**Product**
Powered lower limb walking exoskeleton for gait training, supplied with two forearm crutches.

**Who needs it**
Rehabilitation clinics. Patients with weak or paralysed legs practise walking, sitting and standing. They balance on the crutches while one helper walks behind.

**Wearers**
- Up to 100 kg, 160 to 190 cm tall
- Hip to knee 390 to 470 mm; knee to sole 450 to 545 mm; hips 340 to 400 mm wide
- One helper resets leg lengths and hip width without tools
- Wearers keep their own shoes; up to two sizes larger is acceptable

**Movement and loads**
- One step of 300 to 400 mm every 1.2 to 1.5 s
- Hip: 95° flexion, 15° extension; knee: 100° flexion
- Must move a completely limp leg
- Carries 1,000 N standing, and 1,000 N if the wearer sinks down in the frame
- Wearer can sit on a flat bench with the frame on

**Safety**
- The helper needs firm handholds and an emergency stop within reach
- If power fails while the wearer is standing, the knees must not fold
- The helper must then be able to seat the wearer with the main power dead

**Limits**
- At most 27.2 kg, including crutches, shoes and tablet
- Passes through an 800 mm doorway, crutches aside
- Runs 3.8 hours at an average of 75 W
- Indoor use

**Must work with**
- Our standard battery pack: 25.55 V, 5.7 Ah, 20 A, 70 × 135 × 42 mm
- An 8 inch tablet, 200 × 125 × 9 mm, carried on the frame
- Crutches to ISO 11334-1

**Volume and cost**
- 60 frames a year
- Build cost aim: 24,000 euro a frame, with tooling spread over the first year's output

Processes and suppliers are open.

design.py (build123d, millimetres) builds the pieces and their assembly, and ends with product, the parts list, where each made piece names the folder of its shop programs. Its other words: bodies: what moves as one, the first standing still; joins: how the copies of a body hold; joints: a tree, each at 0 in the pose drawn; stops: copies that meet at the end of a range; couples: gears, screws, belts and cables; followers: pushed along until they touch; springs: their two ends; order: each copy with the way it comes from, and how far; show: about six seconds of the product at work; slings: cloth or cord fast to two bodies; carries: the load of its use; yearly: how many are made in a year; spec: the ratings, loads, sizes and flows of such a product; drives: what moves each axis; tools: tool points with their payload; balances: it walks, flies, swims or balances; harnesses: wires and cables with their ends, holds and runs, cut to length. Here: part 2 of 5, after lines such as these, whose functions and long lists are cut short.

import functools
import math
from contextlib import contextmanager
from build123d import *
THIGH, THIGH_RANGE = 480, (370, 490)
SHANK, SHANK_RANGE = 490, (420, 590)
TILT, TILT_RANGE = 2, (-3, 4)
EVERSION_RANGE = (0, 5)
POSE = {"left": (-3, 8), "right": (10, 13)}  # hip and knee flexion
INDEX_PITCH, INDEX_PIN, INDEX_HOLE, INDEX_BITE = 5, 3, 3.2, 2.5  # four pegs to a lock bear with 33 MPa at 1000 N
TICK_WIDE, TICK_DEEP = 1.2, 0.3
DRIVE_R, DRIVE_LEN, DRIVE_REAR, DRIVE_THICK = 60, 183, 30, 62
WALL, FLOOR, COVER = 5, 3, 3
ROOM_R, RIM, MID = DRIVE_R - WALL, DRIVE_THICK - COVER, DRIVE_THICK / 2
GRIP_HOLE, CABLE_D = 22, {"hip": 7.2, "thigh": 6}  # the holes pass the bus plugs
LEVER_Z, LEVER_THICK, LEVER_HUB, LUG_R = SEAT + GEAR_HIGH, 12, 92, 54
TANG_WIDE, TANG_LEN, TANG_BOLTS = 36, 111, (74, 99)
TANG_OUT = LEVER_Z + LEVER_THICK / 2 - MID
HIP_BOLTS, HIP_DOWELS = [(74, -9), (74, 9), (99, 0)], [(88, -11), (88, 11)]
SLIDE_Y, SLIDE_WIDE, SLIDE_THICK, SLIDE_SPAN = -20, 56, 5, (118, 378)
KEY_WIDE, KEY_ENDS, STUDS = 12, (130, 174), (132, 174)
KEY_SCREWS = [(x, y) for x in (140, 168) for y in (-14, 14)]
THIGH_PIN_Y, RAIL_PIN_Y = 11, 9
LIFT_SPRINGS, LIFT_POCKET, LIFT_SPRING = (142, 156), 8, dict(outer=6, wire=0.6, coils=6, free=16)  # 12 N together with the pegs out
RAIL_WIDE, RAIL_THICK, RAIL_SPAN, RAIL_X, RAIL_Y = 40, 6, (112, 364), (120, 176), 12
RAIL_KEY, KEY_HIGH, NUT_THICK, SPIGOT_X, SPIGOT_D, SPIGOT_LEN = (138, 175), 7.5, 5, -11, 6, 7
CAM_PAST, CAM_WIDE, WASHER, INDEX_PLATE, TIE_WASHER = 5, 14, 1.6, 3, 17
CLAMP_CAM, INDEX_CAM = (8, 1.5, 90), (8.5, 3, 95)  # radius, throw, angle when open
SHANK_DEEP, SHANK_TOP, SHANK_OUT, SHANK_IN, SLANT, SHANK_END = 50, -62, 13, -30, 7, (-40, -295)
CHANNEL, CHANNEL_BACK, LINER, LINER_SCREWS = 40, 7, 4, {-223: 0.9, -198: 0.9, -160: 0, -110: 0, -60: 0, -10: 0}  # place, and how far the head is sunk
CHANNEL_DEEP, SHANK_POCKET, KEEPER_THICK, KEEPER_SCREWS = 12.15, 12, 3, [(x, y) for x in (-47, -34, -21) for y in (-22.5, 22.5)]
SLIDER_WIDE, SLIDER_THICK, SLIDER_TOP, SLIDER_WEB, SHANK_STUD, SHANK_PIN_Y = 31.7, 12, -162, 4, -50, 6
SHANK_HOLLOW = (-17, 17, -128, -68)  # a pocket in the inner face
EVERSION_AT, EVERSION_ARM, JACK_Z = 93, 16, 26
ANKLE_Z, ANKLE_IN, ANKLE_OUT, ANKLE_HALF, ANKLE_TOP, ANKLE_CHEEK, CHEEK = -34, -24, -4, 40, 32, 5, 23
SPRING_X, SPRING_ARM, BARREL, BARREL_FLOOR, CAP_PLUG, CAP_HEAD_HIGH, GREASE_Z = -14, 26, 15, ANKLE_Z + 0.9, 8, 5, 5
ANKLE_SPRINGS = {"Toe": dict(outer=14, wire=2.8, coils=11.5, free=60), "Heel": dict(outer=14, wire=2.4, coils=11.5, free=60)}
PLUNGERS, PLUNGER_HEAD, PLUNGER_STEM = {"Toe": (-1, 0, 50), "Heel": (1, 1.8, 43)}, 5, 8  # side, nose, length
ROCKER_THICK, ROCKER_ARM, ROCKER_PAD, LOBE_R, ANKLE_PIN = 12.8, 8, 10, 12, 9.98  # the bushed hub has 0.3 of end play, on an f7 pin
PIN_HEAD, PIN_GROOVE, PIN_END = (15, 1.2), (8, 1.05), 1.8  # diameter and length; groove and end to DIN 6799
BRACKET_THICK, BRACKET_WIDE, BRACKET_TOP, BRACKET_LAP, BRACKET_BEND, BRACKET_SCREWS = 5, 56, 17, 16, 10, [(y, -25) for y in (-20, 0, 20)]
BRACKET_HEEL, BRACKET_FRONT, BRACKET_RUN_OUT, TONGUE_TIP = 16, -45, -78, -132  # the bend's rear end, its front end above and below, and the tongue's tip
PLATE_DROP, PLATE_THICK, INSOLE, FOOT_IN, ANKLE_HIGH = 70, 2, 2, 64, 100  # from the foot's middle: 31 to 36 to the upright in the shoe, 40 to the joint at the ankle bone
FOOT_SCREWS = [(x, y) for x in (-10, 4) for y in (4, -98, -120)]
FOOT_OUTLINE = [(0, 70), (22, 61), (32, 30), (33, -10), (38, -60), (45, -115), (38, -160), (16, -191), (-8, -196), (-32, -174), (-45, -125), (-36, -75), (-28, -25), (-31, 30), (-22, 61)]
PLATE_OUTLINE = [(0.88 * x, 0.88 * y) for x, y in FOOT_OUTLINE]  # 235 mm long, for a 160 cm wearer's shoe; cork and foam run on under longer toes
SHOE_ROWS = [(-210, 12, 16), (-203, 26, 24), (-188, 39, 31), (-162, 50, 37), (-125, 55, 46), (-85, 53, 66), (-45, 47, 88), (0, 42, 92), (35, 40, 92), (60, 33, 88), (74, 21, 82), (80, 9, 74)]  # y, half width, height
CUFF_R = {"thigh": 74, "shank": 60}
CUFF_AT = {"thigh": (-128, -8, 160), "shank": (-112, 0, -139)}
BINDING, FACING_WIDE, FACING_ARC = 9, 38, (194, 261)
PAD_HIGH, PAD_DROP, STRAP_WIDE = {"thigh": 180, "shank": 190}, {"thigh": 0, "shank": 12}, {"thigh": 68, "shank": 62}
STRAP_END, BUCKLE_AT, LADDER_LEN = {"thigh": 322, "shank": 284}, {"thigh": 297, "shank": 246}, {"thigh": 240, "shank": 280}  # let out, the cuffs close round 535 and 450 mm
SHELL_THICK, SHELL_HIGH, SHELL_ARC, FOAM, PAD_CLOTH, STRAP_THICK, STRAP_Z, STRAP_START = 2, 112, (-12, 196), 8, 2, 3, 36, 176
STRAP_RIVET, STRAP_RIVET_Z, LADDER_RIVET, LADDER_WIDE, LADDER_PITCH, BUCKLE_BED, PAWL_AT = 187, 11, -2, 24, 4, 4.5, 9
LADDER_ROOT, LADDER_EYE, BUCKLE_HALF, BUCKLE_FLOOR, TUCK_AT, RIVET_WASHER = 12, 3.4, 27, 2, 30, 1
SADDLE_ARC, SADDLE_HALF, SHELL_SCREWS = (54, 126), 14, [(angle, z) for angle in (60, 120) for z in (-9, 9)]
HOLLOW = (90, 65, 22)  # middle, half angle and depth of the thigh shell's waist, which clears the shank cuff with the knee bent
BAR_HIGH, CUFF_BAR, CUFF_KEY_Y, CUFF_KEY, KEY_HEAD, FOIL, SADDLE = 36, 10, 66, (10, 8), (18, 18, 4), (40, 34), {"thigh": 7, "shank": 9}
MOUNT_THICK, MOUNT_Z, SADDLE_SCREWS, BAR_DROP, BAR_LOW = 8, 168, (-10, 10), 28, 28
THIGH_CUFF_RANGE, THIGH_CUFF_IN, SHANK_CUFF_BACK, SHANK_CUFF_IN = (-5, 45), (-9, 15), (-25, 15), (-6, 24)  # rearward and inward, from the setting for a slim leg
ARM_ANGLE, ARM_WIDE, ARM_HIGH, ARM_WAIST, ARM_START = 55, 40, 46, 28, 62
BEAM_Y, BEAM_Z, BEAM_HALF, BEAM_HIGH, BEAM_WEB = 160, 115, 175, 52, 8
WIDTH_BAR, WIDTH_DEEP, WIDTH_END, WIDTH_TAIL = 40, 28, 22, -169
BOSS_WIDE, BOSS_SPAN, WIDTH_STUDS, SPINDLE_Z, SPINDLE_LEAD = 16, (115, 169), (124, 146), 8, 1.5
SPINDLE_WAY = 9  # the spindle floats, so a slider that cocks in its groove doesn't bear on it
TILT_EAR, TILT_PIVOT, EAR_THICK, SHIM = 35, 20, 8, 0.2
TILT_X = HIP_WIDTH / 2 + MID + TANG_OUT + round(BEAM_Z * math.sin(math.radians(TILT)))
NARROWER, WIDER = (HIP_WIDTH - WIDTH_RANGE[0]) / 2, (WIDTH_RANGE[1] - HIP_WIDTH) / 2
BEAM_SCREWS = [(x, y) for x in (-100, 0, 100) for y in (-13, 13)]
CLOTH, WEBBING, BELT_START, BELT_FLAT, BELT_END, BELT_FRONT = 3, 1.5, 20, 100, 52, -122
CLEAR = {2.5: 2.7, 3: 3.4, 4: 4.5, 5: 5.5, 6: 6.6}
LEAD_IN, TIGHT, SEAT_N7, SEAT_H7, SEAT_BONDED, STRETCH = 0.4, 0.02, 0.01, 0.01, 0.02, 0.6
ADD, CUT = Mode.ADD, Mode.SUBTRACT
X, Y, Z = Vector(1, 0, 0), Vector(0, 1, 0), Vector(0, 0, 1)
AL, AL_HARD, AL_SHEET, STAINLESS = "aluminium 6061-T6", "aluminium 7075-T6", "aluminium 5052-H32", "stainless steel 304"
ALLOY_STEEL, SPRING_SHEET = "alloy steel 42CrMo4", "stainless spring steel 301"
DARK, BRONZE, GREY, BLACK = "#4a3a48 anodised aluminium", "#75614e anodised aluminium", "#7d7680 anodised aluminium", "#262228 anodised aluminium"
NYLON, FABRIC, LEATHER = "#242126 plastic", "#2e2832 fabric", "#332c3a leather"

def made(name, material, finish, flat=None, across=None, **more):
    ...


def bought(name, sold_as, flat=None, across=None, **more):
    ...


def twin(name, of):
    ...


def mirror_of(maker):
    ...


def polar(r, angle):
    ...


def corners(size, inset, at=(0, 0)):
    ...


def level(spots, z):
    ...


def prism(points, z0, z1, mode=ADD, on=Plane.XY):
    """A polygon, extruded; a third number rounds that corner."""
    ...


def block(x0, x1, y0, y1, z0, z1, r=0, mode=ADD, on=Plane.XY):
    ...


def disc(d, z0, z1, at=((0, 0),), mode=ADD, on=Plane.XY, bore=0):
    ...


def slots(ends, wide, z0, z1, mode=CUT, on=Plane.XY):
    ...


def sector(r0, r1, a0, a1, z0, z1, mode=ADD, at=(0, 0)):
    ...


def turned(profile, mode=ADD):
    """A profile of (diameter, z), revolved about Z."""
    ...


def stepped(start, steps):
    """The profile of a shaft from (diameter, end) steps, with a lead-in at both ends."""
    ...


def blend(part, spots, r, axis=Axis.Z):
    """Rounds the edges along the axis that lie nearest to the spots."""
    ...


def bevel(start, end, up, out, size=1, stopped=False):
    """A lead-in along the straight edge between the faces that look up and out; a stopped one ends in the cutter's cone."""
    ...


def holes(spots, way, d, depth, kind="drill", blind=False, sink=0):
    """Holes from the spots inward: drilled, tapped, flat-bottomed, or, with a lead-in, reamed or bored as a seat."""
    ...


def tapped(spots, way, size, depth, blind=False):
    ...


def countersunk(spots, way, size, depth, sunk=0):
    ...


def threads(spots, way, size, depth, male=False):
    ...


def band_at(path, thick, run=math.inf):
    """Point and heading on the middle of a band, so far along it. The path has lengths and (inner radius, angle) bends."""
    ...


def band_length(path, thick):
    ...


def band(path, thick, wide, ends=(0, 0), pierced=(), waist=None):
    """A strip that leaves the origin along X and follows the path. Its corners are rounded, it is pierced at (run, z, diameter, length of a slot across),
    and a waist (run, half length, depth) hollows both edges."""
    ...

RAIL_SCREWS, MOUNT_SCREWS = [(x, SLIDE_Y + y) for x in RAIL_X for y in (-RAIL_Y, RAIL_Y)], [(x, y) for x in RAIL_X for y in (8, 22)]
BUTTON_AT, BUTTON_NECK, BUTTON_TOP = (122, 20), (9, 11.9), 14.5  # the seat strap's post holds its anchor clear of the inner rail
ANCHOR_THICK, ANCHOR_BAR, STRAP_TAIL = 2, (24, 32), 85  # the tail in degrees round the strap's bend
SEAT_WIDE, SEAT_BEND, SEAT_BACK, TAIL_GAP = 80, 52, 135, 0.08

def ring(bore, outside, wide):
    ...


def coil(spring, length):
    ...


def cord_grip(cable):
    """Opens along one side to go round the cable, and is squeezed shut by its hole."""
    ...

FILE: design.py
@bought("Hip cord grip", "split strain relief grommet for 7 mm cable, 22 mm hole", material="rubber", finish="black rubber", grams=4)
def make_hip_cord_grip():
    return cord_grip("hip")


# ================================================================ cam levers and thigh slides
TIE_LEN = INDEX_PLATE - WASHER + SLIDE_THICK + DRIVE_THICK + RAIL_THICK + NUT_THICK
CAMS = {"Cam": (CLAMP_CAM, 18), "Index": (INDEX_CAM, 16), "Tie": (INDEX_CAM, TIE_LEN)}
CAM_LEVER, INDEX_LEVER, TIE_LEVER = "cam clamp lever 70 mm with M6x18 stud", "cam clamp lever 70 mm, 3 mm stroke, with M6x16 stud", "cam clamp lever 70 mm, 3 mm stroke, with long M6 skewer"


def cam_high(kind):
    (r, throw, _), _ = CAMS[kind]
    return r + throw * math.cos(math.radians(CAM_PAST))


def cam(kind):
    (r, throw, _), half = CAMS[kind][0], CAM_WIDE / 2
    with BuildPart() as part:
        disc(2 * r, -half, half, [polar(throw, -90 - CAM_PAST)], on=Plane.XZ)
        prism([(1, 6), (20, 2, 40), (47, 6, 36), (68, -3.5, 1.4), (66, -6.5, 1.4), (46, 1.2, 32), (20, -3, 44), (4, -3)], -half, half, on=Plane.XZ)
        disc(9, -half, half, mode=CUT, on=Plane.XZ)
        block(-12, 3, -3.2, 3.2, -12, 4.2, mode=CUT)
    return part.part


def stud(kind):
    with BuildPart() as part:
        disc(8.9, -CAM_WIDE / 2 - 0.3, CAM_WIDE / 2 + 0.3, on=Plane.XZ)
        disc(6, -cam_high(kind) - WASHER - CAMS[kind][1], 0)
    return part.part


def stud_thread(kind):
    return threads([(0, 0, -cam_high(kind) - WASHER - CAMS[kind][1])], Z, 6, min(CAMS[kind][1], 18), True)


@bought("Cam lever", CAM_LEVER, material="aluminium", finish=DARK, grams=16)
def make_cam_lever():
    return cam("Cam")


@bought("Cam stud", CAM_LEVER, material="stainless steel", finish="stainless steel", grams=12, threads=stud_thread("Cam"))
def make_cam_stud():
    return stud("Cam")


@bought("Index lever", INDEX_LEVER, material="aluminium", finish=DARK, grams=17)
def make_index_lever():
    return cam("Index")


@bought("Index stud", INDEX_LEVER, material="stainless steel", finish="stainless steel", grams=12, threads=stud_thread("Index"))
def make_index_stud():
    return stud("Index")


@bought("Tie lever", TIE_LEVER, material="aluminium", finish=DARK, grams=17)
def make_tie_lever():
    return cam("Tie")


@bought("Tie stud", TIE_LEVER, material="stainless steel", finish="stainless steel", grams=27, threads=stud_thread("Tie"))
def make_tie_stud():
    return stud("Tie")


@bought("Washer M6", "ISO7089 M6")
def make_washer_m6():
    return ring(6.4, 12, WASHER)


@bought("Tie washer", "thick washer DIN 7349 M6", material="stainless steel", finish="stainless steel", grams=4.6)
def make_tie_washer():
    return ring(6.4, TIE_WASHER, INDEX_PLATE)


@made("Slide key", AL_HARD, GREY)
def make_slide_key():
    with BuildPart() as part:
        block(122, 180, -19, 19, -8, 0, 3)
        slots([((KEY_ENDS[0] + 0.05, 0), (KEY_ENDS[1] - 0.05, 0))], KEY_WIDE - 0.1, 0, KEY_HIGH, ADD)
        tapped([(STUDS[0], 0, KEY_HIGH)], -Z, 6, KEY_HIGH + 8)
        holes([(STUDS[1], 0, KEY_HIGH)], -Z, 6.2, KEY_HIGH + 8)
        holes([(x, 0, KEY_HIGH) for x in LIFT_SPRINGS], -Z, LIFT_SPRING["outer"] + 0.5, LIFT_POCKET, "flat")
        tapped(level(KEY_SCREWS, 0), -Z, 5, 8)
    return part.part


THIGH_LENGTHS = range(THIGH_RANGE[0], THIGH_RANGE[1] + 1, INDEX_PITCH)
THIGH_INDEX, RAIL_INDEX = [length - sum(STUDS) / 2 for length in THIGH_LENGTHS], [length - STUDS[1] for length in THIGH_LENGTHS]


def index_pegs(middle, y):
    return corners((2 * INDEX_PITCH, 2 * y), 0, (middle, 0))


def index_holes(settings, y):
    return sorted({peg for middle in settings for peg in index_pegs(middle, y)})


def thigh_scale(middle, rows, z):
    """Ticks for the thigh's length, from each row toward the edge; the long ones are 10 apart."""
    slots([((x, middle + y), (x, middle + y + math.copysign(3 if k % 2 else 7, y))) for k, x in enumerate(THIGH_INDEX) for y in rows], TICK_WIDE, z, z + TICK_DEEP)


@made("Thigh slide", AL_HARD, GREY)
def make_thigh_slide():
    half = SLIDE_WIDE / 2
    with BuildPart() as part:
        block(*SLIDE_SPAN, -half, half, 0, SLIDE_THICK, 10)
        slots([((KEY_ENDS[0], 0), (KEY_ENDS[1], 0)), ((THIGH_RANGE[0] - KEY_ENDS[1], 0), (THIGH_RANGE[1] - KEY_ENDS[0], 0))], KEY_WIDE, 0, SLIDE_THICK)
        countersunk(level(KEY_SCREWS, SLIDE_THICK), -Z, 5, SLIDE_THICK)
        holes(level(index_holes(THIGH_INDEX, THIGH_PIN_Y), SLIDE_THICK), -Z, INDEX_HOLE, SLIDE_THICK)
        thigh_scale(0, (-18, 18), SLIDE_THICK - TICK_DEEP)
        thigh_scale(0, (-18, 18), 0)
    return part.part


@made("Index plate", ALLOY_STEEL, "blackened steel")
def make_index_plate():
    """The lower lever holds its pegs in the outer slide. Its fork passes the upper lever, whose stroke goes to the rail clamp.
    With the lever open, the springs tip it up about its end, which lifts the pegs by 3.7 mm."""
    with BuildPart() as part:
        block(STUDS[0] - 12, STUDS[1] + 12, -16, 16, 0, INDEX_PLATE, 6)
        disc(INDEX_PIN, -INDEX_BITE, 0, index_pegs(sum(STUDS) / 2, THIGH_PIN_Y))
        block(STUDS[1] - TIE_WASHER / 2 - 2, STUDS[1] + 20, -TIE_WASHER / 2 - 0.2, TIE_WASHER / 2 + 0.2, 0, INDEX_PLATE, 3.3, CUT)
        holes([(STUDS[0], 0, 0)], Z, 6.4, INDEX_PLATE)
    return part.part


@made("Index spring", "spring steel", "steel")
def make_index_spring():
    return coil(LIFT_SPRING, COVER + SLIDE_THICK - KEY_HIGH + LIFT_POCKET)


@made("Inner rail left", AL_HARD, DARK)
def make_inner_rail_left():
    """Bolted to the hip housing like the outer slide; it runs on the knee housing's key."""
    (x0, x1), y0, y1 = RAIL_SPAN, SLIDE_Y - RAIL_WIDE / 2, SLIDE_Y + RAIL_WIDE / 2
    with BuildPart() as part:
        prism([(x0, y0, 5), (x1, y0, 12), (x1, y1, 12), (x0, y1, 5)], -RAIL_THICK, 0)
        slots([((THIGH_RANGE[0] - RAIL_KEY[1], SLIDE_Y), (THIGH_RANGE[1] - RAIL_KEY[0], SLIDE_Y))], KEY_WIDE, -RAIL_THICK, 0)
        countersunk(level(RAIL_SCREWS, -RAIL_THICK), Z, 5, RAIL_THICK)
        holes([(x, SLIDE_Y + y, -RAIL_THICK) for x, y in index_holes(RAIL_INDEX, RAIL_PIN_Y)], Z, INDEX_HOLE, RAIL_THICK)
        thigh_scale(SLIDE_Y, (-12,), -RAIL_THICK)
    return part.part


@twin("Inner rail right", "Inner rail left")
def make_inner_rail_right():
    return mirror_of(make_inner_rail_left)


@made("Rail clamp", ALLOY_STEEL, "blackened steel")
def make_rail_clamp():
    """The nut of the upper lever's skewer. The rail takes 2.24 times the leg's load: at 1000 N the pegs bear on it with 75 MPa, and the spigot on the knee housing with 57."""
    with BuildPart() as part:
        block(SPIGOT_X - 5, 10, -12, 12, -NUT_THICK, 0, 3)
        disc(INDEX_PIN, 0, INDEX_BITE, index_pegs(0, RAIL_PIN_Y))
        disc(SPIGOT_D - 0.1, 0, SPIGOT_LEN, [(SPIGOT_X, 0)])
        tapped([(0, 0, 0)], -Z, 6, NUT_THICK)
    return part.part


STRAP_BUTTON = [(0, BUTTON_NECK[0]), (10, BUTTON_NECK[0]), (10, BUTTON_NECK[1]), (20, BUTTON_NECK[1]), (20, BUTTON_TOP), (0, BUTTON_TOP)]


@made("Strap post", "stainless steel 303", "stainless steel")
def make_strap_post():
    with BuildPart() as part:
        turned(STRAP_BUTTON)
        countersunk([(0, 0, BUTTON_TOP)], -Z, 5, BUTTON_TOP - BUTTON_NECK[0])
    return part.part


@made("Seat anchor", SPRING_SHEET, "stainless steel")
def make_seat_anchor():
    """Hangs loosely on the post. The strap runs round the first bar, and pinches its own tail against the second: both tails set its length by 60 mm each way."""
    (near, far), half = ANCHOR_BAR, SEAT_WIDE / 2
    with BuildPart() as part:
        prism([(-12, -6, 8), (near - 10, -half - 8, 6), (far + 15, -half - 8, 12), (far + 15, half + 8, 12), (near - 10, half + 8, 6), (-12, 6, 8)], -ANCHOR_THICK / 2, ANCHOR_THICK / 2)
        for span in ((near - 5, near), (far, far + 9)):
            block(*span, -half - 2, half + 2, -ANCHOR_THICK, ANCHOR_THICK, 2, CUT)
        disc(12.5, -ANCHOR_THICK, ANCHOR_THICK, [(1.2, 0)], CUT)
    return part.part


@bought("Strap washer", "spacer washer 5.3 x 20 x 9", material="aluminium", finish="aluminium", grams=7)
def make_strap_washer():
    return ring(5.3, 20, BUTTON_NECK[0])


# ================================================================ shank, ankle and foot
def on_slant(down, out, y=0):
    """A point of the shank, so far down the slider's way from the shank's end and so far outward of the channel's floor."""
    return Vector(SHANK_END[0], y, SHANK_END[1]) + Vector(out, 0, -down).rotate(Axis.Y, SLANT)


SLANT_DOWN, SLANT_OUT = (-Z).rotate(Axis.Y, SLANT), X.rotate(Axis.Y, SLANT)
SHANK_TRAVEL = (SHANK_RANGE[0] - SHANK, SHANK_RANGE[1] - SHANK)
SHANK_STEPS = range(SHANK_TRAVEL[0], SHANK_TRAVEL[1] + 1, INDEX_PITCH)


@made("Upper shank left", AL_HARD, BRONZE)
def make_upper_shank_left():
    half, cuff, tang = SHANK_DEEP / 2, CUFF_AT["shank"][2], TANG_OUT - LEVER_THICK / 2
    side = lambda down, out, *r: (on_slant(down, out).X, on_slant(down, out).Z, *r)
    knee = (on_slant(0, -CHANNEL_DEEP).X - SHANK_IN) / math.sin(math.radians(SLANT))
    cheek, floor = half - TANG_WIDE / 2 - 0.05, Plane(on_slant(0, 0), x_dir=SLANT_DOWN, z_dir=SLANT_OUT)
    with BuildPart() as part:
        prism([(SHANK_IN, SHANK_TOP, 2), (SHANK_OUT, SHANK_TOP, 2), (SHANK_OUT, -108, 20), (4, -176, 20), side(-70, CHANNEL_BACK, 60), side(0, CHANNEL_BACK, 3), side(0, -CHANNEL_DEEP), side(knee, -CHANNEL_DEEP, 100)], -half, half, on=Plane.XZ)
        block(-260, 5, -CHANNEL / 2, CHANNEL / 2, -30, 0, mode=CUT, on=floor)
        block(-142, -98, -12.5, 12.5, 0, SHANK_POCKET, 8.5, CUT, floor)
        block(*SHANK_HOLLOW, SHANK_IN, tang - 8, 8, CUT, Plane.YZ)
        block(cheek - half, half - cheek, -TANG_LEN - 0.5, -40, tang, 20, 5.5, CUT, Plane.YZ)
        for s in (-1, 1):
            bevel((SHANK_OUT, s * (half - cheek), SHANK_TOP), (SHANK_OUT, s * (half - cheek), 6 - TANG_LEN), X, Y * -s, stopped=True)
        block(-1, 20, -half, half, cuff - BAR_HIGH / 2 - 0.2, cuff + BAR_HIGH / 2 + 0.2, mode=CUT)
        countersunk([(TANG_OUT, -half, -z) for z in TANG_BOLTS], Y, 6, cheek)
        tapped([(TANG_OUT, half, -z) for z in TANG_BOLTS], -Y, 6, cheek)
        tapped([(-1, 0, cuff)], -X, 6, 13.5, blind=True)
        holes([on_slant(SHANK_STUD, 0)], SLANT_OUT, 6.3, CHANNEL_BACK + 0.5)
        tapped([on_slant(down, -CHANNEL_DEEP, y) for down, y in KEEPER_SCREWS], SLANT_OUT, 3, 8, blind=True)
        for s in (-1, 1):
            for down, sunk in LINER_SCREWS.items():
                countersunk([on_slant(down, -SLIDER_THICK / 2, s * half)], Y * -s, 3, half - CHANNEL / 2, sunk)
    return part.part


@twin("Upper shank right", "Upper shank left")
def make_upper_shank_right():
    return mirror_of(make_upper_shank_left)


@made("Shank liner", AL, "#b9b4b6 anodised aluminium")
def make_shank_liner():
    with BuildPart() as part:
        block(-232, -1, -5.7, 5.7, 0, LINER, 1)
        tapped([(x, 0, LINER) for x in LINER_SCREWS], -Z, 3, LINER)
    return part.part


@made("Slider keeper", SPRING_SHEET, "stainless steel")
def make_slider_keeper():
    """Shuts the channel's mouth, where the load on the foot pries the slider inward."""
    with BuildPart() as part:
        block(-52, -16, -SHANK_DEEP / 2 - 2, SHANK_DEEP / 2 + 2, 0, KEEPER_THICK, 2)
        countersunk(level(KEEPER_SCREWS, 0), Z, 3, KEEPER_THICK)
    return part.part


@made("Shank slider", AL_HARD, "#a39a98 anodised aluminium")
def make_shank_slider():
    half, mid = SLIDER_WIDE / 2, -SLIDER_THICK / 2
    with BuildPart() as part:
        block(SLIDER_TOP, EVERSION_AT, -half, half, -SLIDER_THICK, 0)
        disc(SLIDER_THICK, -half, half, [(EVERSION_AT, mid)], on=Plane.XZ)
        slots([((SHANK_STUD - SHANK_TRAVEL[1] + 0.2, 0), (SHANK_STUD - SHANK_TRAVEL[0] - 0.2, 0))], 6.5, -SLIDER_THICK, 0)
        block(SLIDER_TOP - 10, SHANK_STUD - SHANK_TRAVEL[0] + 16, -9, 9, -SLIDER_THICK, -SLIDER_WEB, 4, CUT)
        holes(level(index_holes([SHANK_STUD - step for step in SHANK_STEPS], SHANK_PIN_Y), -SLIDER_WEB), Z, INDEX_HOLE, SLIDER_WEB)
        for z in (half - TICK_DEEP, -half):
            slots([((-step, -10.5), (-step, -6.5 if step % 10 else -1.5)) for step in SHANK_STEPS], TICK_WIDE, z, z + TICK_DEEP, on=Plane.XZ)
        holes([(EVERSION_AT, -half, mid)], Y, 6 - TIGHT, SLIDER_WIDE, "ream")
        for s in (-1, 1):
            tapped([(EVERSION_AT - EVERSION_ARM, s * half, mid)], Y * -s, 5, 10.5, blind=True)
    return part.part


@made("Index nut", ALLOY_STEEL, "blackened steel")
def make_index_nut():
    """A thumb on the open lever pushes its pegs out of the slider; the lever shuts only when they are in."""
    with BuildPart() as part:
        block(-12, 12, -8.85, 8.85, -5, 0, 3)
        disc(INDEX_PIN, 0, INDEX_BITE, index_pegs(0, SHANK_PIN_Y))
        tapped([(0, 0, 0)], -Z, 6, 5)
    return part.part


BARRELS = [(SPRING_X, s * SPRING_ARM, ANKLE_TOP) for s in (-1, 1)]
ROCKER_X, PIN_X = ANKLE_IN + ANKLE_CHEEK + 1, ANKLE_OUT + ANKLE_CHEEK


@made("Ankle body", AL_HARD, BLACK, threads=threads(BARRELS, -Z, 16, CAP_PLUG + 2))
def make_ankle_body():
    """A double-action joint: a clevis for the rocker between two upright spring barrels, and a fork for the slider."""
    fork, foot, tip = SLIDER_WIDE / 2 + 0.03, ANKLE_Z - 3, ANKLE_Z - 12
    clamp = polar(EVERSION_ARM, 90 - SLANT - sum(EVERSION_RANGE) / 2)
    with BuildPart() as part:
        prism([(-ANKLE_HALF, ANKLE_TOP), (ANKLE_HALF, ANKLE_TOP), (ANKLE_HALF, foot, 3), (15, foot, 7), (7, tip, 10), (-7, tip, 10), (-15, foot, 7), (-ANKLE_HALF, foot, 3)], ANKLE_IN, PIN_X, on=Plane.YZ)
        prism([(ANKLE_IN, -ANKLE_HALF, 6), (ANKLE_OUT, -ANKLE_HALF, 6), (ANKLE_OUT, -CHEEK), (PIN_X, -CHEEK), (PIN_X, CHEEK), (ANKLE_OUT, CHEEK), (ANKLE_OUT, ANKLE_HALF, 6), (ANKLE_IN, ANKLE_HALF, 6)], tip, ANKLE_TOP, Mode.INTERSECT)
        block(ANKLE_OUT, PIN_X, -CHEEK, CHEEK, 21.5, ANKLE_TOP, mode=CUT)
        prism([(PIN_X - 1, -20), (PIN_X, -20), (PIN_X, -14, 7), (8, -6, 4), (10, 21.5, 4), (PIN_X - 1, 21.5)], -CHEEK, CHEEK, on=Plane.XZ)
        block(-fork, fork, -9, 50, -6.5, 20, 4.2, CUT, Plane.YZ)
        block(-12, 12, -12, 18, ANKLE_IN, -12, 6.5, CUT, Plane.YZ)
        slots([((SPRING_X, -30), (SPRING_X, 30))], ROCKER_ARM + 2, tip, ANKLE_Z + 14)
        block(ROCKER_X - 1, ANKLE_OUT, -16, 16, tip, ANKLE_Z + 14, 4.2, CUT)
        disc(PIN_HEAD[0] + 0.5, ANKLE_IN, ANKLE_IN + PIN_HEAD[1], [(0, ANKLE_Z)], CUT, Plane.YZ)  # sinks the pin's head beside the ankle bone
        holes([(ANKLE_IN + PIN_HEAD[1], 0, ANKLE_Z)], X, 12, ANKLE_CHEEK - PIN_HEAD[1], "ream")
        holes([(ANKLE_IN + PIN_HEAD[1], 0, ANKLE_Z)], X, 10, PIN_X - ANKLE_IN - PIN_HEAD[1], "ream")
        holes([(0, -CHEEK, 0)], Y, 6.04, 2 * CHEEK, "ream")
        holes([(clamp[0], -CHEEK, clamp[1])], Y, 6.4, 2 * CHEEK)
        tapped([(ANKLE_IN, 0, JACK_Z)], X, 6, -6.5 - ANKLE_IN)
        tapped(BARRELS, -Z, 16, CAP_PLUG + 2, blind=True)
        holes(BARRELS, -Z, BARREL, ANKLE_TOP - BARREL_FLOOR, "flat")
        for s in (-1, 1):
            tapped([(SPRING_X, s * ANKLE_HALF, GREASE_Z)], Y * -s, 4, 7)
    return part.part


@made("Ankle rocker", ALLOY_STEEL, "blackened steel", across=X)
def make_ankle_rocker():
    """Its pad reaches inward over the shoe's collar, to the foot bracket."""
    side, foot = BRACKET_WIDE / 2, -BRACKET_TOP - BRACKET_LAP
    half = [(8, 9, 8), (13, -2, 5), (SPRING_ARM + 6, -2), (SPRING_ARM + 6, -9, 4), (side, -14, 6), (side, foot, 6)]
    with BuildPart() as part:
        prism(half + [(-x, *rest) for x, *rest in reversed(half)], 0, ROCKER_ARM)
        with BuildSketch() as lobes:
            with Locations((-SPRING_ARM, -LOBE_R), (SPRING_ARM, -LOBE_R)):
                Circle(LOBE_R)
            Rectangle(2 * SPRING_ARM + 12, 6, mode=Mode.INTERSECT)
        extrude(lobes.sketch, ROCKER_ARM)
        disc(20, 0, ROCKER_THICK)
        block(-side, side, foot, -BRACKET_TOP, -ROCKER_PAD, 0, 6)
        holes([(0, 0, ROCKER_THICK)], -Z, 12, ROCKER_THICK, "ream")  # H7, as the bushes ask
        tapped(level(BRACKET_SCREWS, -ROCKER_PAD), Z, 6, ROCKER_PAD + ROCKER_ARM)
    return part.part


@bought("Ankle bush", "flanged PTFE-lined bush 10 x 12 x 7", material="bronze", finish="bronze", grams=3)
def make_ankle_bush():
    with BuildPart() as part:
        turned([(10.03, -6), (11.4, -6), (12.03, -5.4), (12.03, 0), (18, 0), (18, 0.95), (10.03, 0.95)])
    return part.part


PIN_GRIP = PIN_X - ANKLE_IN + 0.1
HEADED_PIN = [(0, 0), (PIN_HEAD[0], 0), *stepped(0, [PIN_HEAD, (12 + TIGHT, ANKLE_CHEEK - 0.3), (ANKLE_PIN, PIN_GRIP + PIN_GROOVE[1] + PIN_END)])[3:]]


@made("Ankle pin", ALLOY_STEEL, "blackened steel")
def make_ankle_pin():
    """Its head and a retaining ring hold it in the clevis; the press only keeps it from turning."""
    with BuildPart() as part:
        turned(HEADED_PIN)
        disc(12, PIN_GRIP, PIN_GRIP + PIN_GROOVE[1], mode=CUT, bore=PIN_GROOVE[0])
    return part.part


@bought("Retaining ring", "DIN6799 8", finish="blackened steel")
def make_retaining_ring():
    with BuildPart() as part:
        disc(16, 0, 1, bore=PIN_GROOVE[0])
        prism([(0, -3.3), (3, -3.3), (9, -5), (9, 5), (3, 3.3), (0, 3.3)], 0, 1, CUT)
    return part.part


def plunger_lift(kind, angle):
    """How far the rocker's lobe has raised a plunger off its ledge, with the toes so many degrees down."""
    side, nose, _ = PLUNGERS[kind]
    lobe = Vector(0, side * SPRING_ARM, -LOBE_R).rotate(Axis.X, angle).Z + LOBE_R
    return max(0, ANKLE_Z + lobe + nose - BARREL_FLOOR)


def plunger_profile(kind):
    _, nose, length = PLUNGERS[kind]
    return stepped(-nose, [(9.5, 0)] * bool(nose) + [(BARREL - 0.1, PLUNGER_HEAD), (PLUNGER_STEM, length)])


@made("Toe plunger", ALLOY_STEEL, "blackened steel")
def make_toe_plunger():
    with BuildPart() as part:
        turned(plunger_profile("Toe"))
    return part.part


@made("Heel plunger", ALLOY_STEEL, "blackened steel")
def make_heel_plunger():
    with BuildPart() as part:
        turned(plunger_profile("Heel"))
    return part.part


SPRING_ROOM = ANKLE_TOP - CAP_PLUG - BARREL_FLOOR - PLUNGER_HEAD


def toe_spring(side):
    return coil(ANKLE_SPRINGS["Toe"], SPRING_ROOM - plunger_lift("Toe", POSE[side][0] - POSE[side][1]))


@made("Toe spring", "spring steel", "steel")
def make_toe_spring():
    return toe_spring("right")


@made("Toe spring pressed", "spring steel", "steel")
def make_toe_spring_pressed():
    return toe_spring("left")


@made("Heel spring", "spring steel", "steel")
def make_heel_spring():
    return coil(ANKLE_SPRINGS["Heel"], SPRING_ROOM)

SPRING_CAP = [(0, 0), (14.8, 0), (16, 0.6), (16, CAP_PLUG - 1.5), (14.6, CAP_PLUG - 1.5), (14.6, CAP_PLUG), (19, CAP_PLUG), (19, CAP_PLUG + CAP_HEAD_HIGH - 0.8), (17.4, CAP_PLUG + CAP_HEAD_HIGH), (0, CAP_PLUG + CAP_HEAD_HIGH)]


@made("Spring cap", AL_HARD, BLACK, threads=threads([(0, 0, 0)], Z, 16, CAP_PLUG - 1.5, True))
def make_spring_cap():
    """Its thread catches under a thumb's push on the spring, and it is screwed down onto its shoulder, so that both ankles are alike."""
    with BuildPart() as part:
        turned(SPRING_CAP)
        tapped([(0, 0, CAP_PLUG + CAP_HEAD_HIGH)], -Z, 5, CAP_PLUG + CAP_HEAD_HIGH)
    return part.part


BRACKET_REACH, BRACKET_HIGH = FOOT_IN + ROCKER_X - ROCKER_PAD, PLATE_DROP + PLATE_THICK - BRACKET_TOP
BEND_X = BRACKET_REACH - BRACKET_THICK - BRACKET_BEND
TONGUE = [(BEND_X, BRACKET_HEEL), (-17, BRACKET_HEEL, 12), (-17, -25, 60), (-24, -75, 60), (-18, TONGUE_TIP, 12), (12, TONGUE_TIP, 12), (BEND_X - 4, BRACKET_RUN_OUT - 8, 20), (BEND_X, BRACKET_RUN_OUT)]


def run_out(share):
    """The front edge of the bracket's bend, so far round it."""
    return BRACKET_RUN_OUT + share * (BRACKET_FRONT - BRACKET_RUN_OUT)


@made("Foot bracket", ALLOY_STEEL, "black paint")
def make_foot_bracket():
    """A stirrup whose tongue bears the footplate up to the ball of the foot. 1000 N there, with the ankle on its stop,
    give 700 MPa where the bend runs out, against a yield of 1100 at 40 HRC."""
    t, r, half, lap = BRACKET_THICK, BRACKET_BEND, BRACKET_WIDE / 2, BRACKET_HIGH - BRACKET_LAP
    bend = Axis((BEND_X, 0, r), Y)
    with BuildPart() as part:
        prism(TONGUE, -t, 0)
        with BuildSketch(Plane.XY.offset(r)) as section:
            with Locations((BRACKET_REACH - t, BRACKET_RUN_OUT)):
                Rectangle(t, BRACKET_HEEL - BRACKET_RUN_OUT, align=Align.MIN)
        revolve(section.sketch, bend, 90)
        ahead = lambda y: Face(Wire.make_polygon([(BEND_X, y, 1), (BEND_X, y, -t - 1), (BEND_X, BRACKET_RUN_OUT - 2, -t - 1), (BEND_X, BRACKET_RUN_OUT - 2, 1)]))
        loft([ahead(run_out(k / 6)).rotate(bend, -15 * k) for k in range(7)], mode=CUT)
        prism([(BRACKET_FRONT, r), (BRACKET_FRONT + 14, r + 8, 15), (-half, lap, 15), (-half, BRACKET_HIGH, 6), (half, BRACKET_HIGH, 6), (half, lap, 6), (BRACKET_HEEL, r + 14, 10), (BRACKET_HEEL, r)],
              BRACKET_REACH - t, BRACKET_REACH, on=Plane.YZ)
        countersunk([(BRACKET_REACH - t, y, PLATE_DROP + PLATE_THICK + z) for y, z in BRACKET_SCREWS], X, 6, t)
        tapped(level(FOOT_SCREWS, -t), Z, 3, t)
    return part.part


@twin("Foot bracket right", "Foot bracket")
def make_foot_bracket_right():
    return mirror_of(make_foot_bracket)


def foot_shape(points):
    with BuildSketch() as outline:
        with BuildLine():
            Spline(*points, periodic=True)
        make_face()
    return outline.sketch


@made("Footplate left", SPRING_SHEET, "stainless steel")
def make_footplate_left():
    with BuildPart() as part:
        extrude(foot_shape(PLATE_OUTLINE), PLATE_THICK, dir=Z)
        prism([(60, BRACKET_RUN_OUT - 30), (BEND_X, BRACKET_RUN_OUT, 8), (BEND_X, BRACKET_HEEL + 5, 8), (60, BRACKET_HEEL + 40)], 0, PLATE_THICK, CUT)  # room for the bracket's bend
        countersunk(level(FOOT_SCREWS, PLATE_THICK), -Z, 3, PLATE_THICK)
    return part.part


@twin("Footplate right", "Footplate left")
def make_footplate_right():
    return mirror_of(make_footplate_left)


@made("Underlay", "cork", "cork", flat=BRACKET_THICK)
def make_underlay():
    """Levels the underside round the bracket's tongue. With plate and insole it stands 9 mm high, in place of the shoe's own insole."""
    with BuildPart() as part:
        extrude(foot_shape(FOOT_OUTLINE), BRACKET_THICK, dir=Z)
        prism([(60, BRACKET_HEEL), *TONGUE[1:], (60, BRACKET_RUN_OUT)], 0, BRACKET_THICK, CUT)
    return part.part


@made("Insole", "foam", "white foam", flat=INSOLE)
def make_insole():
    with BuildPart() as part:
        extrude(foot_shape(FOOT_OUTLINE), INSOLE, dir=Z)
        block(BEND_X + 6, 60, run_out(0.3), BRACKET_HEEL + 3, 0, INSOLE, 3, CUT)
    return part.part


SHOE, SOLE = "running shoe, size 45", ANKLE_HIGH - PLATE_DROP - PLATE_THICK - BRACKET_THICK


def shoe_body(rows, mode):
    sections = []
    for y, half, high in rows:
        arch = Edge.make_bezier(*[Vector(half * i, y, high * j) for i, j in ((1, 0), (1, 1), (0.7, 1.1), (-0.7, 1.1), (-1, 1), (-1, 0))])
        sections.append(Face(Wire([arch, Edge.make_line((-half, y, 0), (half, y, 0))])))
    loft(sections, mode=mode)


@bought("Shoe upper", SHOE, across=X, material="fabric", finish="#5560c8 fabric", grams=110, prop=True)
def make_shoe_upper():
    with BuildPart() as part:
        shoe_body(SHOE_ROWS, ADD)
        shoe_body([(y - (y + 65) / 60, half - 2.5, high - 2.5) for y, half, high in SHOE_ROWS], CUT)
        prism([(-58, 104), (-36, 41, 25), (34, 41, 30), (62, 70, 20), (90, 72), (90, 104)], -70, 70, CUT, Plane.YZ)
    return part.part


@bought("Shoe sole", SHOE, across=X, material="rubber", finish="#ece6e0 rubber", grams=190, prop=True)
def make_shoe_sole():
    edge = [(half + 2.5, y + (y + 65) / 70) for y, half, high in SHOE_ROWS]
    with BuildPart() as part:
        extrude(foot_shape(edge + [(-x, y) for x, y in reversed(edge)]), SOLE, dir=-Z)
        prism([(-225, -4), (-150, -SOLE, 200), (-100, -SOLE), (-100, -40), (-225, -40)], -70, 70, CUT, Plane.YZ)
    return part.part


@bought("Shoe lace", SHOE, across=X, material="fabric", finish="#cfe83c fabric", grams=6, prop=True)
def make_shoe_lace():
    instep = Plane((0, -125, 45), x_dir=X, z_dir=Z.rotate(Axis.X, 28))
    with BuildPart() as part:
        slots([((-s * 17, 4 + 16 * k), (s * 17, 20 + 16 * k)) for k in range(4) for s in (-1, 1)], 4, -0.6, 2.5, ADD, instep)
        for s in (-1, 1):
            slots([((s * 8, 72), (s * 48, 66))], 15, 0.5, 3, ADD, instep)
            slots([((s * 20, 70.2), (s * 48, 66))], 8, 0.5, 3, CUT, instep)
    return part.part


# ================================================================ cuffs
def arc_run(r, angle):
    return r * math.radians(angle)


def cuff_waist(limb, r):
    middle, half, deep = HOLLOW
    return (arc_run(r, middle - SHELL_ARC[0]), arc_run(r, half), deep) if limb == "thigh" else None


def cuff_shell(limb):
    """Rolled sheet, stiff enough to pass the knee's torque without squeezing the limb. Limbs over 535 mm round the thigh or 450 mm round the calf need a larger size, which isn't drawn yet."""
    r = CUFF_R[limb] - SHELL_THICK
    run = lambda angle: arc_run(r + SHELL_THICK / 2, angle - SHELL_ARC[0])
    pierced = [(run(angle), z, CLEAR[5], 0) for angle, z in SHELL_SCREWS]
    for z in (-STRAP_Z, STRAP_Z):
        pierced += [(run(LADDER_RIVET), z, 4.2, 0), (run(STRAP_RIVET), z - STRAP_RIVET_Z, 4.2, 0), (run(STRAP_RIVET), z + STRAP_RIVET_Z, 4.2, 0)]
    return band([(r, SHELL_ARC[1] - SHELL_ARC[0])], SHELL_THICK, SHELL_HIGH, (8, 8), pierced, cuff_waist(limb, r + SHELL_THICK / 2))


def cuff_liner(limb):
    r = CUFF_R[limb] - SHELL_THICK - FOAM
    return band([(r, SHELL_ARC[1] - SHELL_ARC[0])], FOAM, SHELL_HIGH + 6, (8, 8), waist=cuff_waist(limb, r + FOAM / 2))


def pad_binding(limb):
    return band([(CUFF_R[limb], 356 + SHELL_ARC[0] - SHELL_ARC[1])], WEBBING, BINDING)


def cuff_pad(limb, under, thick):
    run = arc_run(CUFF_R[limb] - thick / 2, BUCKLE_AT[limb] - SHELL_ARC[1] - 2)
    heights = sorted({z + s * PAD_DROP[limb] for z in (-STRAP_Z, STRAP_Z) for s in (-1, 1)})
    pierced = [] if under else [(run, z, 4.2, 0) for z in heights]
    return band([(CUFF_R[limb] - under - thick, 356 + SHELL_ARC[0] - SHELL_ARC[1])], thick, PAD_HIGH[limb], (12, 12), pierced)


def cuff_strap(limb):
    r = CUFF_R[limb]
    run = lambda angle: arc_run(r + STRAP_THICK / 2, angle - STRAP_START)
    pierced = [(run(STRAP_RIVET), -STRAP_RIVET_Z, 4.2, 0), (run(STRAP_RIVET), STRAP_RIVET_Z, 4.2, 0), (run(BUCKLE_AT[limb]), 0, 4.2, 0)]
    pierced += [(run(BUCKLE_AT[limb] - TUCK_AT), 0, 12, LADDER_WIDE)] * (limb == "thigh")
    return band([(r, STRAP_END[limb] - STRAP_START)], STRAP_THICK, STRAP_WIDE[limb], (8, 28), pierced)


def ladder_tail(limb, bed):
    """The spare length behind the buckle, and the radius that it ends on: on the thigh it is tucked under the strap, on the shank it curls round the calf."""
    bend = 10
    high = bed - bend
    if limb == "shank":
        return [(bend, 2 * math.degrees(math.atan2(BUCKLE_HALF, high))), BUCKLE_HALF], bed
    under = CUFF_R[limb] - 0.7
    near, far, apart = math.hypot(BUCKLE_HALF, high), under + 2 + bend, 2 * bend + 2
    lands = math.atan2(BUCKLE_HALF, high) + math.acos((near ** 2 + far ** 2 - apart ** 2) / (2 * near * far))
    dives = math.atan2(far * math.sin(lands) - BUCKLE_HALF, far * math.cos(lands) - high)
    return [(bend, math.degrees(dives)), (bend, math.degrees(lands - dives))], under


def ladder_strap(limb):
    """Leaves its thick eye on the shell, bends onto the buckle's bed and runs on under pawl and lever, with one tooth against the pawl."""
    r, bend, mouth = CUFF_R[limb], 30, 14
    high = r + STRAP_THICK + BUCKLE_BED - bend
    free = math.sqrt(high ** 2 + mouth ** 2 - (r - bend) ** 2)
    turn = math.degrees(math.atan2(mouth, high) + math.atan2(free, r - bend))
    path = [(r, 360 + LADDER_ROOT + LADDER_RIVET - BUCKLE_AT[limb] - turn), free, (bend, turn)]
    caught = band_length(path, 2) + mouth - PAWL_AT
    tail, last = ladder_tail(limb, high + bend)
    path += [mouth + BUCKLE_HALF, *tail]
    path.append((last, math.degrees((LADDER_LEN[limb] - band_length(path, 2)) / (last + 1))))
    strip = band(path, 2, LADDER_WIDE, (5, 0))
    with BuildPart() as part:
        add(strip)
        sector(r + 1, r + LADDER_EYE, -88, 2 * LADDER_ROOT - 92, -9, 9, at=(0, r + 2))
        radial = Vector(polar(1, LADDER_ROOT - 90))
        holes([Vector(0, r + 2) + radial * r], radial, 4.2, LADDER_EYE + 0.5)
        with BuildSketch(Plane.XY.offset(-LADDER_WIDE / 2)):
            for run in range(36, LADDER_LEN[limb] - LADDER_PITCH, LADDER_PITCH):
                tooth = run + caught % LADDER_PITCH
                (a, way), (b, _) = band_at(path, 2, tooth - 3), band_at(path, 2, tooth)
                out = way.cross(Z)
                Polygon(*[(p.X, p.Y) for p in (a + out * 1.3, b + out * 1.3, b)], align=None)
        extrude(amount=LADDER_WIDE, dir=Z, mode=CUT)
    return part.part


@made("Thigh shell", AL_HARD, BLACK, flat=0)
def make_thigh_shell():
    return cuff_shell("thigh")


@made("Shank shell", AL_HARD, BLACK, flat=0)
def make_shank_shell():
    return cuff_shell("shank")


@made("Thigh cushion", "foam", FABRIC, flat=0)
def make_thigh_cushion():
    return cuff_liner("thigh")


@made("Shank cushion", "foam", FABRIC, flat=0)
def make_shank_cushion():
    return cuff_liner("shank")


@made("Thigh pad", "foam", FABRIC, flat=0)
def make_thigh_pad():
    return cuff_pad("thigh", PAD_CLOTH, FOAM)


@made("Thigh pad cover", "fabric", FABRIC, flat=0)
def make_thigh_pad_cover():
    return cuff_pad("thigh", 0, PAD_CLOTH)


@made("Shank pad", "foam", FABRIC, flat=0)
def make_shank_pad():
    return cuff_pad("shank", PAD_CLOTH, FOAM)


@made("Shank pad cover", "fabric", FABRIC, flat=0)
def make_shank_pad_cover():
    return cuff_pad("shank", 0, PAD_CLOTH)


@made("Thigh pad binding", "fabric", FABRIC, flat=0)
def make_thigh_pad_binding():
    return pad_binding("thigh")


@made("Shank pad binding", "fabric", FABRIC, flat=0)
def make_shank_pad_binding():
    return pad_binding("shank")


@made("Thigh strap", "leather", LEATHER, flat=0)
def make_thigh_strap():
    return cuff_strap("thigh")


@made("Thigh strap facing", "leather", LEATHER, flat=0)
def make_thigh_strap_facing():
    return band([(CUFF_R["thigh"] + STRAP_THICK, FACING_ARC[1] - FACING_ARC[0])], WEBBING, FACING_WIDE, (3, 3))


@made("Shank strap", "leather", LEATHER, flat=0)
def make_shank_strap():
    return cuff_strap("shank")


@bought("Thigh ladder", "curved toothed ladder strap 24 x 240", flat=0, material="TPU", finish="#3a323e plastic", grams=12)
def make_thigh_ladder():
    return ladder_strap("thigh")


@bought("Shank ladder", "curved toothed ladder strap 24 x 280", flat=0, material="TPU", finish="#3a323e plastic", grams=14)
def make_shank_ladder():
    return ladder_strap("shank")


@bought("Rivet washer", "washer DIN 9021 M4", material="stainless steel", finish="stainless steel", grams=0.8)
def make_rivet_washer():
    return ring(4.3, 12, RIVET_WASHER)


RATCHET = "ratchet buckle for 24 mm ladder strap"


@bought("Buckle base", RATCHET, material="PA6", finish="black plastic", grams=16)
def make_buckle_base():
    """The ladder comes in from +X, under the release pawl."""
    with BuildPart() as part:
        block(-BUCKLE_HALF, 12, -16, 16, 0, BUCKLE_BED, 2)
        for y in (13, -16):
            prism([(-BUCKLE_HALF, 0), (BUCKLE_HALF, 0, 2), (BUCKLE_HALF, 10, 4), (6, 12, 8), (-8, 17, 6), (-BUCKLE_HALF, 10, 4)], y, y + 3, on=Plane.XZ)
        prism([(PAWL_AT, 5.6), (PAWL_AT + 2.3, 6.7), (26, 8, 1), (27, 13, 1.5), (15, 13.5, 4), (PAWL_AT, 10, 1.5)], -13, 13, on=Plane.XZ)
        disc(4.2, 0, BUCKLE_FLOOR, mode=CUT)
        disc(8, BUCKLE_FLOOR, BUCKLE_BED, mode=CUT)
        disc(4, -16, 16, [(-9, 11)], CUT, Plane.XZ)
    return part.part


@bought("Buckle lever", RATCHET, material="aluminium", finish="#55505c anodised aluminium", grams=12)
def make_buckle_lever():
    with BuildPart() as part:
        prism([(-4.5, 6.6, 2), (-4.5, 18, 4), (-22, 18, 14), (-35, 11, 1.5), (-34, 7.5, 1), (-21, 13, 8), (-14, 6.6, 2)], -12.5, 12.5, on=Plane.XZ)
        block(-27, -15, -7.5, 7.5, 5, 19, 2.5, CUT)
        disc(4, -16.5, 16.5, [(-9, 11)], on=Plane.XZ)
    return part.part


@made("Cuff mount right", AL_HARD, DARK)
def make_cuff_mount_right():
    """Bolted to the knee housing behind the inner rail; it carries the thigh cuff's arm."""
    low, top, tip = MOUNT_Z - BAR_HIGH / 2, MOUNT_Z + BAR_HIGH / 2, CUFF_KEY_Y + FOIL[0] / 2
    with BuildPart() as part:
        prism([(RAIL_SPAN[0], 1, 5), (top, 1, 5), (top, tip, 6), (low, tip, 6), (low, 56, 20), (RAIL_SPAN[0], DRIVE_REAR, 8)], -MOUNT_THICK, 0)
        slots([((MOUNT_Z, CUFF_KEY_Y - CUFF_KEY[1] / 2), (MOUNT_Z, CUFF_KEY_Y + CUFF_KEY[1] / 2))], CUFF_KEY[0], -MOUNT_THICK, 3 - MOUNT_THICK)
        holes([(MOUNT_Z, CUFF_KEY_Y, 3 - MOUNT_THICK)], Z, 6.4, MOUNT_THICK - 3)
        countersunk(level(MOUNT_SCREWS, -MOUNT_THICK), Z, 5, MOUNT_THICK)
    return part.part


@twin("Cuff mount left", "Cuff mount right")
def make_cuff_mount_left():
    return mirror_of(make_cuff_mount_right)


@bought("Friction foil", "diamond-coated friction foil 40 x 34 x 0.2", material="steel", finish="steel", grams=2)
def make_friction_foil():
    with BuildPart() as part:
        block(-FOIL[0] / 2, FOIL[0] / 2, -FOIL[1] / 2, FOIL[1] / 2, 0, SHIM, 5)
        slots([((-CUFF_KEY[1] / 2, 0), (CUFF_KEY[1] / 2, 0))], CUFF_KEY[0] + 1, 0, SHIM)
    return part.part


ARM_X, ARM_BACK = -MID - MOUNT_THICK - SHIM, CUFF_AT["thigh"][1] + CUFF_R["thigh"] + SADDLE["thigh"]
ARM_SLOT = (CUFF_KEY_Y - CUFF_KEY[1] / 2 - THIGH_CUFF_RANGE[1], CUFF_KEY_Y + CUFF_KEY[1] / 2 - THIGH_CUFF_RANGE[0])
SADDLE_SLOT = [CUFF_AT["thigh"][0] + x - travel for x, travel in zip(SADDLE_SCREWS, THIGH_CUFF_IN[::-1])]
ARM_FRONT, ARM_WINDOW = ARM_SLOT[0] - 17, (ARM_X - CUFF_BAR - 7, ARM_X - CUFF_BAR, -KEY_HEAD[1] / 2 - 2.7, KEY_HEAD[1] / 2 + 2.7)


@made("Thigh cuff arm", AL_HARD, BLACK, flat=0)
def make_thigh_cuff_arm():
    """Its slotted leg runs forward, so that its flat back, 17 mm behind the shell, is all that lies on a seat. The key's head passes through
    the window in its corner, which bears 220 MPa at the drives' peak torque."""
    half, inner, behind, tip = BAR_HIGH / 2, ARM_X - CUFF_BAR, ARM_BACK + CUFF_BAR, SADDLE_SLOT[0] - 9
    with BuildPart() as part:
        prism([(ARM_X, ARM_FRONT, 1), (ARM_X, behind, 2), (tip, behind, 4), (tip, ARM_BACK), (-78, ARM_BACK, 20), (inner, ARM_BACK - 12, 3.3), (inner, ARM_FRONT + 18, 6), (ARM_X - 3, ARM_FRONT, 2)], -half, half)
        slots([[(y, 0) for y in ARM_SLOT]], CUFF_KEY[0], inner, ARM_X, on=Plane.YZ)
        block(*ARM_WINDOW, -behind, 20 - ARM_BACK, 2.7, CUT, Plane.XZ)
        slots([((SADDLE_SLOT[0] + 0.2, 0), (SADDLE_SLOT[1] - 0.2, 0))], CLEAR[5], -behind, -ARM_BACK, on=Plane.XZ)
    return part.part


@made("Cuff key", "stainless steel 303", "stainless steel")
def make_cuff_key():
    wide, long = CUFF_KEY
    with BuildPart() as part:
        block(-KEY_HEAD[0] / 2, KEY_HEAD[0] / 2, -KEY_HEAD[1] / 2, KEY_HEAD[1] / 2, -KEY_HEAD[2], 0, 2)
        slots([((-long / 2, 0), (long / 2, 0))], wide - 0.1, 0, CUFF_BAR + 2.5, ADD)
        tapped([(0, 0, CUFF_BAR + 2.5)], -Z, 6, CUFF_BAR + 8.5)
    return part.part


BAR_X, BAR_FRONT, BAR_BACK = SHIM - 1, -SHANK_DEEP / 2 - SHANK_CUFF_BACK[1], CUFF_R["shank"] + SADDLE["shank"]
BAR_TIP = CUFF_AT["shank"][0] - SHANK_CUFF_IN[1] - 14


@made("Shank cuff bar", AL_HARD, BLACK)
def make_shank_cuff_bar():
    """190 MPa at the knee's peak torque. Behind the calf it steps down, to pass the thigh cuff with the knee bent."""
    half, outer, behind = BAR_HIGH / 2, BAR_X + CUFF_BAR, BAR_BACK + CUFF_BAR
    top, bottom = BAR_LOW / 2 - BAR_DROP, -BAR_LOW / 2 - BAR_DROP
    slot = lambda middle, span, z: ((middle - span[1] + 0.2, z), (middle - span[0] - 0.2, z))
    with BuildPart() as part:
        prism([(BAR_X, BAR_FRONT), (outer, BAR_FRONT, 5), (outer, behind, 14), (BAR_TIP, behind, 4), (BAR_TIP, BAR_BACK), (BAR_X, BAR_BACK, 9)], bottom, half)
        prism([(-48, half), (-80, top), (BAR_TIP, top), (BAR_TIP, half)], -behind, -BAR_FRONT, CUT, Plane.XZ)
        prism([(outer, -half), (-42, -half), (-66, bottom), (outer, bottom)], -behind, -BAR_FRONT, CUT, Plane.XZ)
        blend(part, [(-80, BAR_BACK + 5, top), (-42, BAR_BACK + 5, -half)], 4, Axis.Y)
        slots([slot(0, SHANK_CUFF_BACK, 0)], CLEAR[6], BAR_X, outer, on=Plane.YZ)
        slots([slot(CUFF_AT["shank"][0], SHANK_CUFF_IN, -BAR_DROP)], CLEAR[6], -behind, -BAR_BACK, on=Plane.XZ)
    return part.part


@twin("Shank cuff bar right", "Shank cuff bar")
def make_shank_cuff_bar_right():
    return mirror_of(make_shank_cuff_bar)


def shell_threads(r):
    for angle, z in SHELL_SCREWS:
        tapped([(*polar(r, angle), z)], polar(1, angle), 5, 7.5)


@made("Thigh saddle", AL, BLACK, across=X)
def make_thigh_saddle():
    r, high = CUFF_R["thigh"], MOUNT_Z - CUFF_AT["thigh"][2]
    back, top = r + SADDLE["thigh"], high + BAR_HIGH / 2
    with BuildPart() as part:
        sector(r, r + 6.5, *SADDLE_ARC, -SADDLE_HALF, top)
        prism([(-21, r + 1), (21, r + 1), (16, back), (-16, back)], -SADDLE_HALF, top)
        blend(part, [(x, r + 4.4, top / 2) for x in (-18.2, 18.2)], 6.5)
        tapped([(x, back, high) for x in SADDLE_SCREWS], -Y, 5, SADDLE["thigh"] + 1.5)
        shell_threads(r)
    return part.part


@made("Cuff saddle", AL, BLACK, across=X)
def make_cuff_saddle():
    r, half = CUFF_R["shank"], BAR_LOW / 2
    with BuildPart() as part:
        sector(r, r + 7, *SADDLE_ARC, -BAR_DROP - half - 4, SADDLE_HALF)
        block(-12, 12, r + 1, BAR_BACK + 3, -BAR_DROP - half - 4, half + 4 - BAR_DROP)
        blend(part, [(x, r + 5.5, -BAR_DROP) for x in (-12, 12)], 5.5)
        block(-20, 20, BAR_BACK, BAR_BACK + 3, -BAR_DROP - half - 0.2, half + 0.2 - BAR_DROP, mode=CUT)
        tapped([(0, BAR_BACK, -BAR_DROP)], -Y, 6, SADDLE["shank"] + 0.2)
        shell_threads(r)
    return part.part


# ================================================================ pelvis
ARM_WAY, ARM_UP = Z.rotate(Axis.X, -ARM_ANGLE), Z.rotate(Axis.X, 90 - ARM_ANGLE)
EAR_END, FORK, FORK_FLOOR, ARM_FACE = TILT_EAR + 10, LEVER_THICK + 0.1, TANG_LEN + 0.1, BEAM_Y - SHIM


def on_arm(along, up):
    point = ARM_WAY * along + ARM_UP * up
    return point.Y, point.Z


CLIP_SCREW, CLIP_LEAN, CLIP_EYE = on_arm(150, -4), 20, (11, 5.5)


@made("Hip arm left", AL_HARD, DARK)
def make_hip_arm_left():
    half, high, flange = ARM_WIDE / 2, ARM_HIGH / 2, BEAM_Y - 13
    top = on_arm((flange - ARM_UP.Y * high) / ARM_WAY.Y, high)
    bottom = on_arm((BEAM_Z - EAR_END + ARM_UP.Z * high) / ARM_WAY.Z, -high)
    with BuildPart() as part:
        prism([(*on_arm(ARM_START, high), 3), (*on_arm(ARM_START, -high), 3), (*bottom, 10), (ARM_FACE, BEAM_Z - EAR_END), (ARM_FACE, BEAM_Z + EAR_END), (flange, BEAM_Z + EAR_END, 5), (*top, 10)], -half, half, on=Plane.YZ)
        for x in (-half, ARM_WAIST / 2):
            prism([on_arm(120, -80), on_arm(260, -80), on_arm(260, 80), on_arm(120, 80)], x, x + half - ARM_WAIST / 2, CUT, Plane.YZ)
        slots([(on_arm(147, 0), on_arm(166, 0))], 30, -2, half, on=Plane.YZ)
        block(0, FORK_FLOOR, -FORK / 2, FORK / 2, -30, 30, mode=CUT, on=Plane((0, 0, 0), x_dir=ARM_WAY, z_dir=ARM_UP))
        for s in (-1, 1):
            bevel((s * FORK / 2, *on_arm(ARM_START, -high)), (s * FORK / 2, *on_arm(ARM_START, high)), -ARM_WAY, X * -s)
        holes([(half, *on_arm(*dowel)) for dowel in HIP_DOWELS], -X, 6 - TIGHT, ARM_WIDE, "ream")
        cheek = half - LEVER_THICK / 2
        countersunk([(half, *on_arm(*bolt)) for bolt in HIP_BOLTS], -X, 6, cheek)
        tapped([(-half, *on_arm(*bolt)) for bolt in HIP_BOLTS], X, 6, cheek)
        holes([(0, ARM_FACE, BEAM_Z)], -Y, TILT_PIVOT, 4.5, "seat")
        tapped([(0, ARM_FACE, BEAM_Z + TILT_EAR)], -Y, 6, 13)
        tapped([(0, ARM_FACE, BEAM_Z - TILT_EAR)], -Y, 6, 11.5, blind=True)
        tapped([(-ARM_WAIST / 2, *CLIP_SCREW)], X, 4, ARM_WAIST / 2 - 2)
    return part.part


@twin("Hip arm right", "Hip arm left")
def make_hip_arm_right():
    return mirror_of(make_hip_arm_left)


@bought("Friction shim", "diamond-coated friction shim 6.4 x 18 x 0.2", material="steel", finish="steel", grams=0.4)
def make_friction_shim():
    return ring(6.4, 18, SHIM)


@bought("Cable clip", "nylon P-clip for 7 mm cable, M4", material="PA6", finish="black plastic", grams=1)
def make_cable_clip():
    with BuildPart() as part:
        block(-5, 11, -5, 5, 0, 2)
        disc(2 * CLIP_EYE[1], -5, 5, [CLIP_EYE], on=Plane.XZ)
        disc(CABLE_D["hip"] + 0.1, -5, 5, [CLIP_EYE], CUT, Plane.XZ)
        disc(4.3, 0, 2, mode=CUT)
    return part.part


@made("Pelvic beam", AL, DARK)
def make_pelvic_beam():
    """X along the beam, Z rearward from the floor of its groove."""
    top = WIDTH_DEEP - 0.5
    with BuildPart() as part:
        block(-BEAM_HALF, BEAM_HALF, -BEAM_HIGH / 2, BEAM_HIGH / 2, -BEAM_WEB, top, 2)
        block(-BEAM_HALF, BEAM_HALF, -WIDTH_BAR / 2, WIDTH_BAR / 2, 0, top, mode=CUT)
        for s in (-1, 1):
            block(s * BOSS_SPAN[0], s * BOSS_SPAN[1], -BOSS_WIDE / 2, BOSS_WIDE / 2, 0, top, 1)
            holes([(s * BOSS_SPAN[1], 0, SPINDLE_Z)], X * -s, 12.05, 14, blind=True)
            holes([(s * BOSS_SPAN[1], 0, SPINDLE_Z)], X * -s, SPINDLE_WAY, BOSS_SPAN[1] - BOSS_SPAN[0])
            tapped([(s * x, 0, top) for x in WIDTH_STUDS], -Z, 6, 14.5, blind=True)
            block(s * 11, s * 89, -16, 16, -BEAM_WEB, 0, 9, CUT)
        tapped(level(BEAM_SCREWS, -BEAM_WEB), Z, 6, BEAM_WEB)
    return part.part


RETAINER_SCREWS = (-14, 14)


@made("Width slider left", AL_HARD, BLACK)
def make_width_slider_left():
    half, middle = WIDTH_BAR / 2 - 0.06, sum(TILT_RANGE) / 2
    with BuildPart() as part:
        block(WIDTH_TAIL, WIDTH_END, -half, half, 0, WIDTH_DEEP, 1)
        block(-ARM_WAIST / 2, ARM_WAIST / 2, -EAR_END, EAR_END, 0, EAR_THICK, 6)
        blend(part, [(x, y, 4) for x in (-ARM_WAIST / 2, ARM_WAIST / 2) for y in (-half, half)], 4.5)
        disc(TILT_PIVOT - 0.06, -4, 0)
        block(BOSS_SPAN[0] - WIDER - TILT_X, BOSS_SPAN[1] + NARROWER - TILT_X, -12, 12, 0, WIDTH_DEEP, 4.5, CUT)
        block(-25, WIDTH_END - 6, -12, 12, 14, WIDTH_DEEP, 4.5, CUT)
        holes([(*polar(s * TILT_EAR, 90 + middle), EAR_THICK) for s in (-1, 1)], -Z, 10.3, EAR_THICK)
        holes([(WIDTH_END, 0, SPINDLE_Z)], -X, SPINDLE_WAY, WIDTH_END + TILT_X - BOSS_SPAN[1] - NARROWER)
        holes([(WIDTH_END, 0, SPINDLE_Z)], -X, 12.2, 3.1, "flat")
        tapped([(WIDTH_END, y, SPINDLE_Z) for y in RETAINER_SCREWS], -X, 3, 7, blind=True)
    return part.part


@twin("Width slider right", "Width slider left")
def make_width_slider_right():
    return mirror_of(make_width_slider_left)
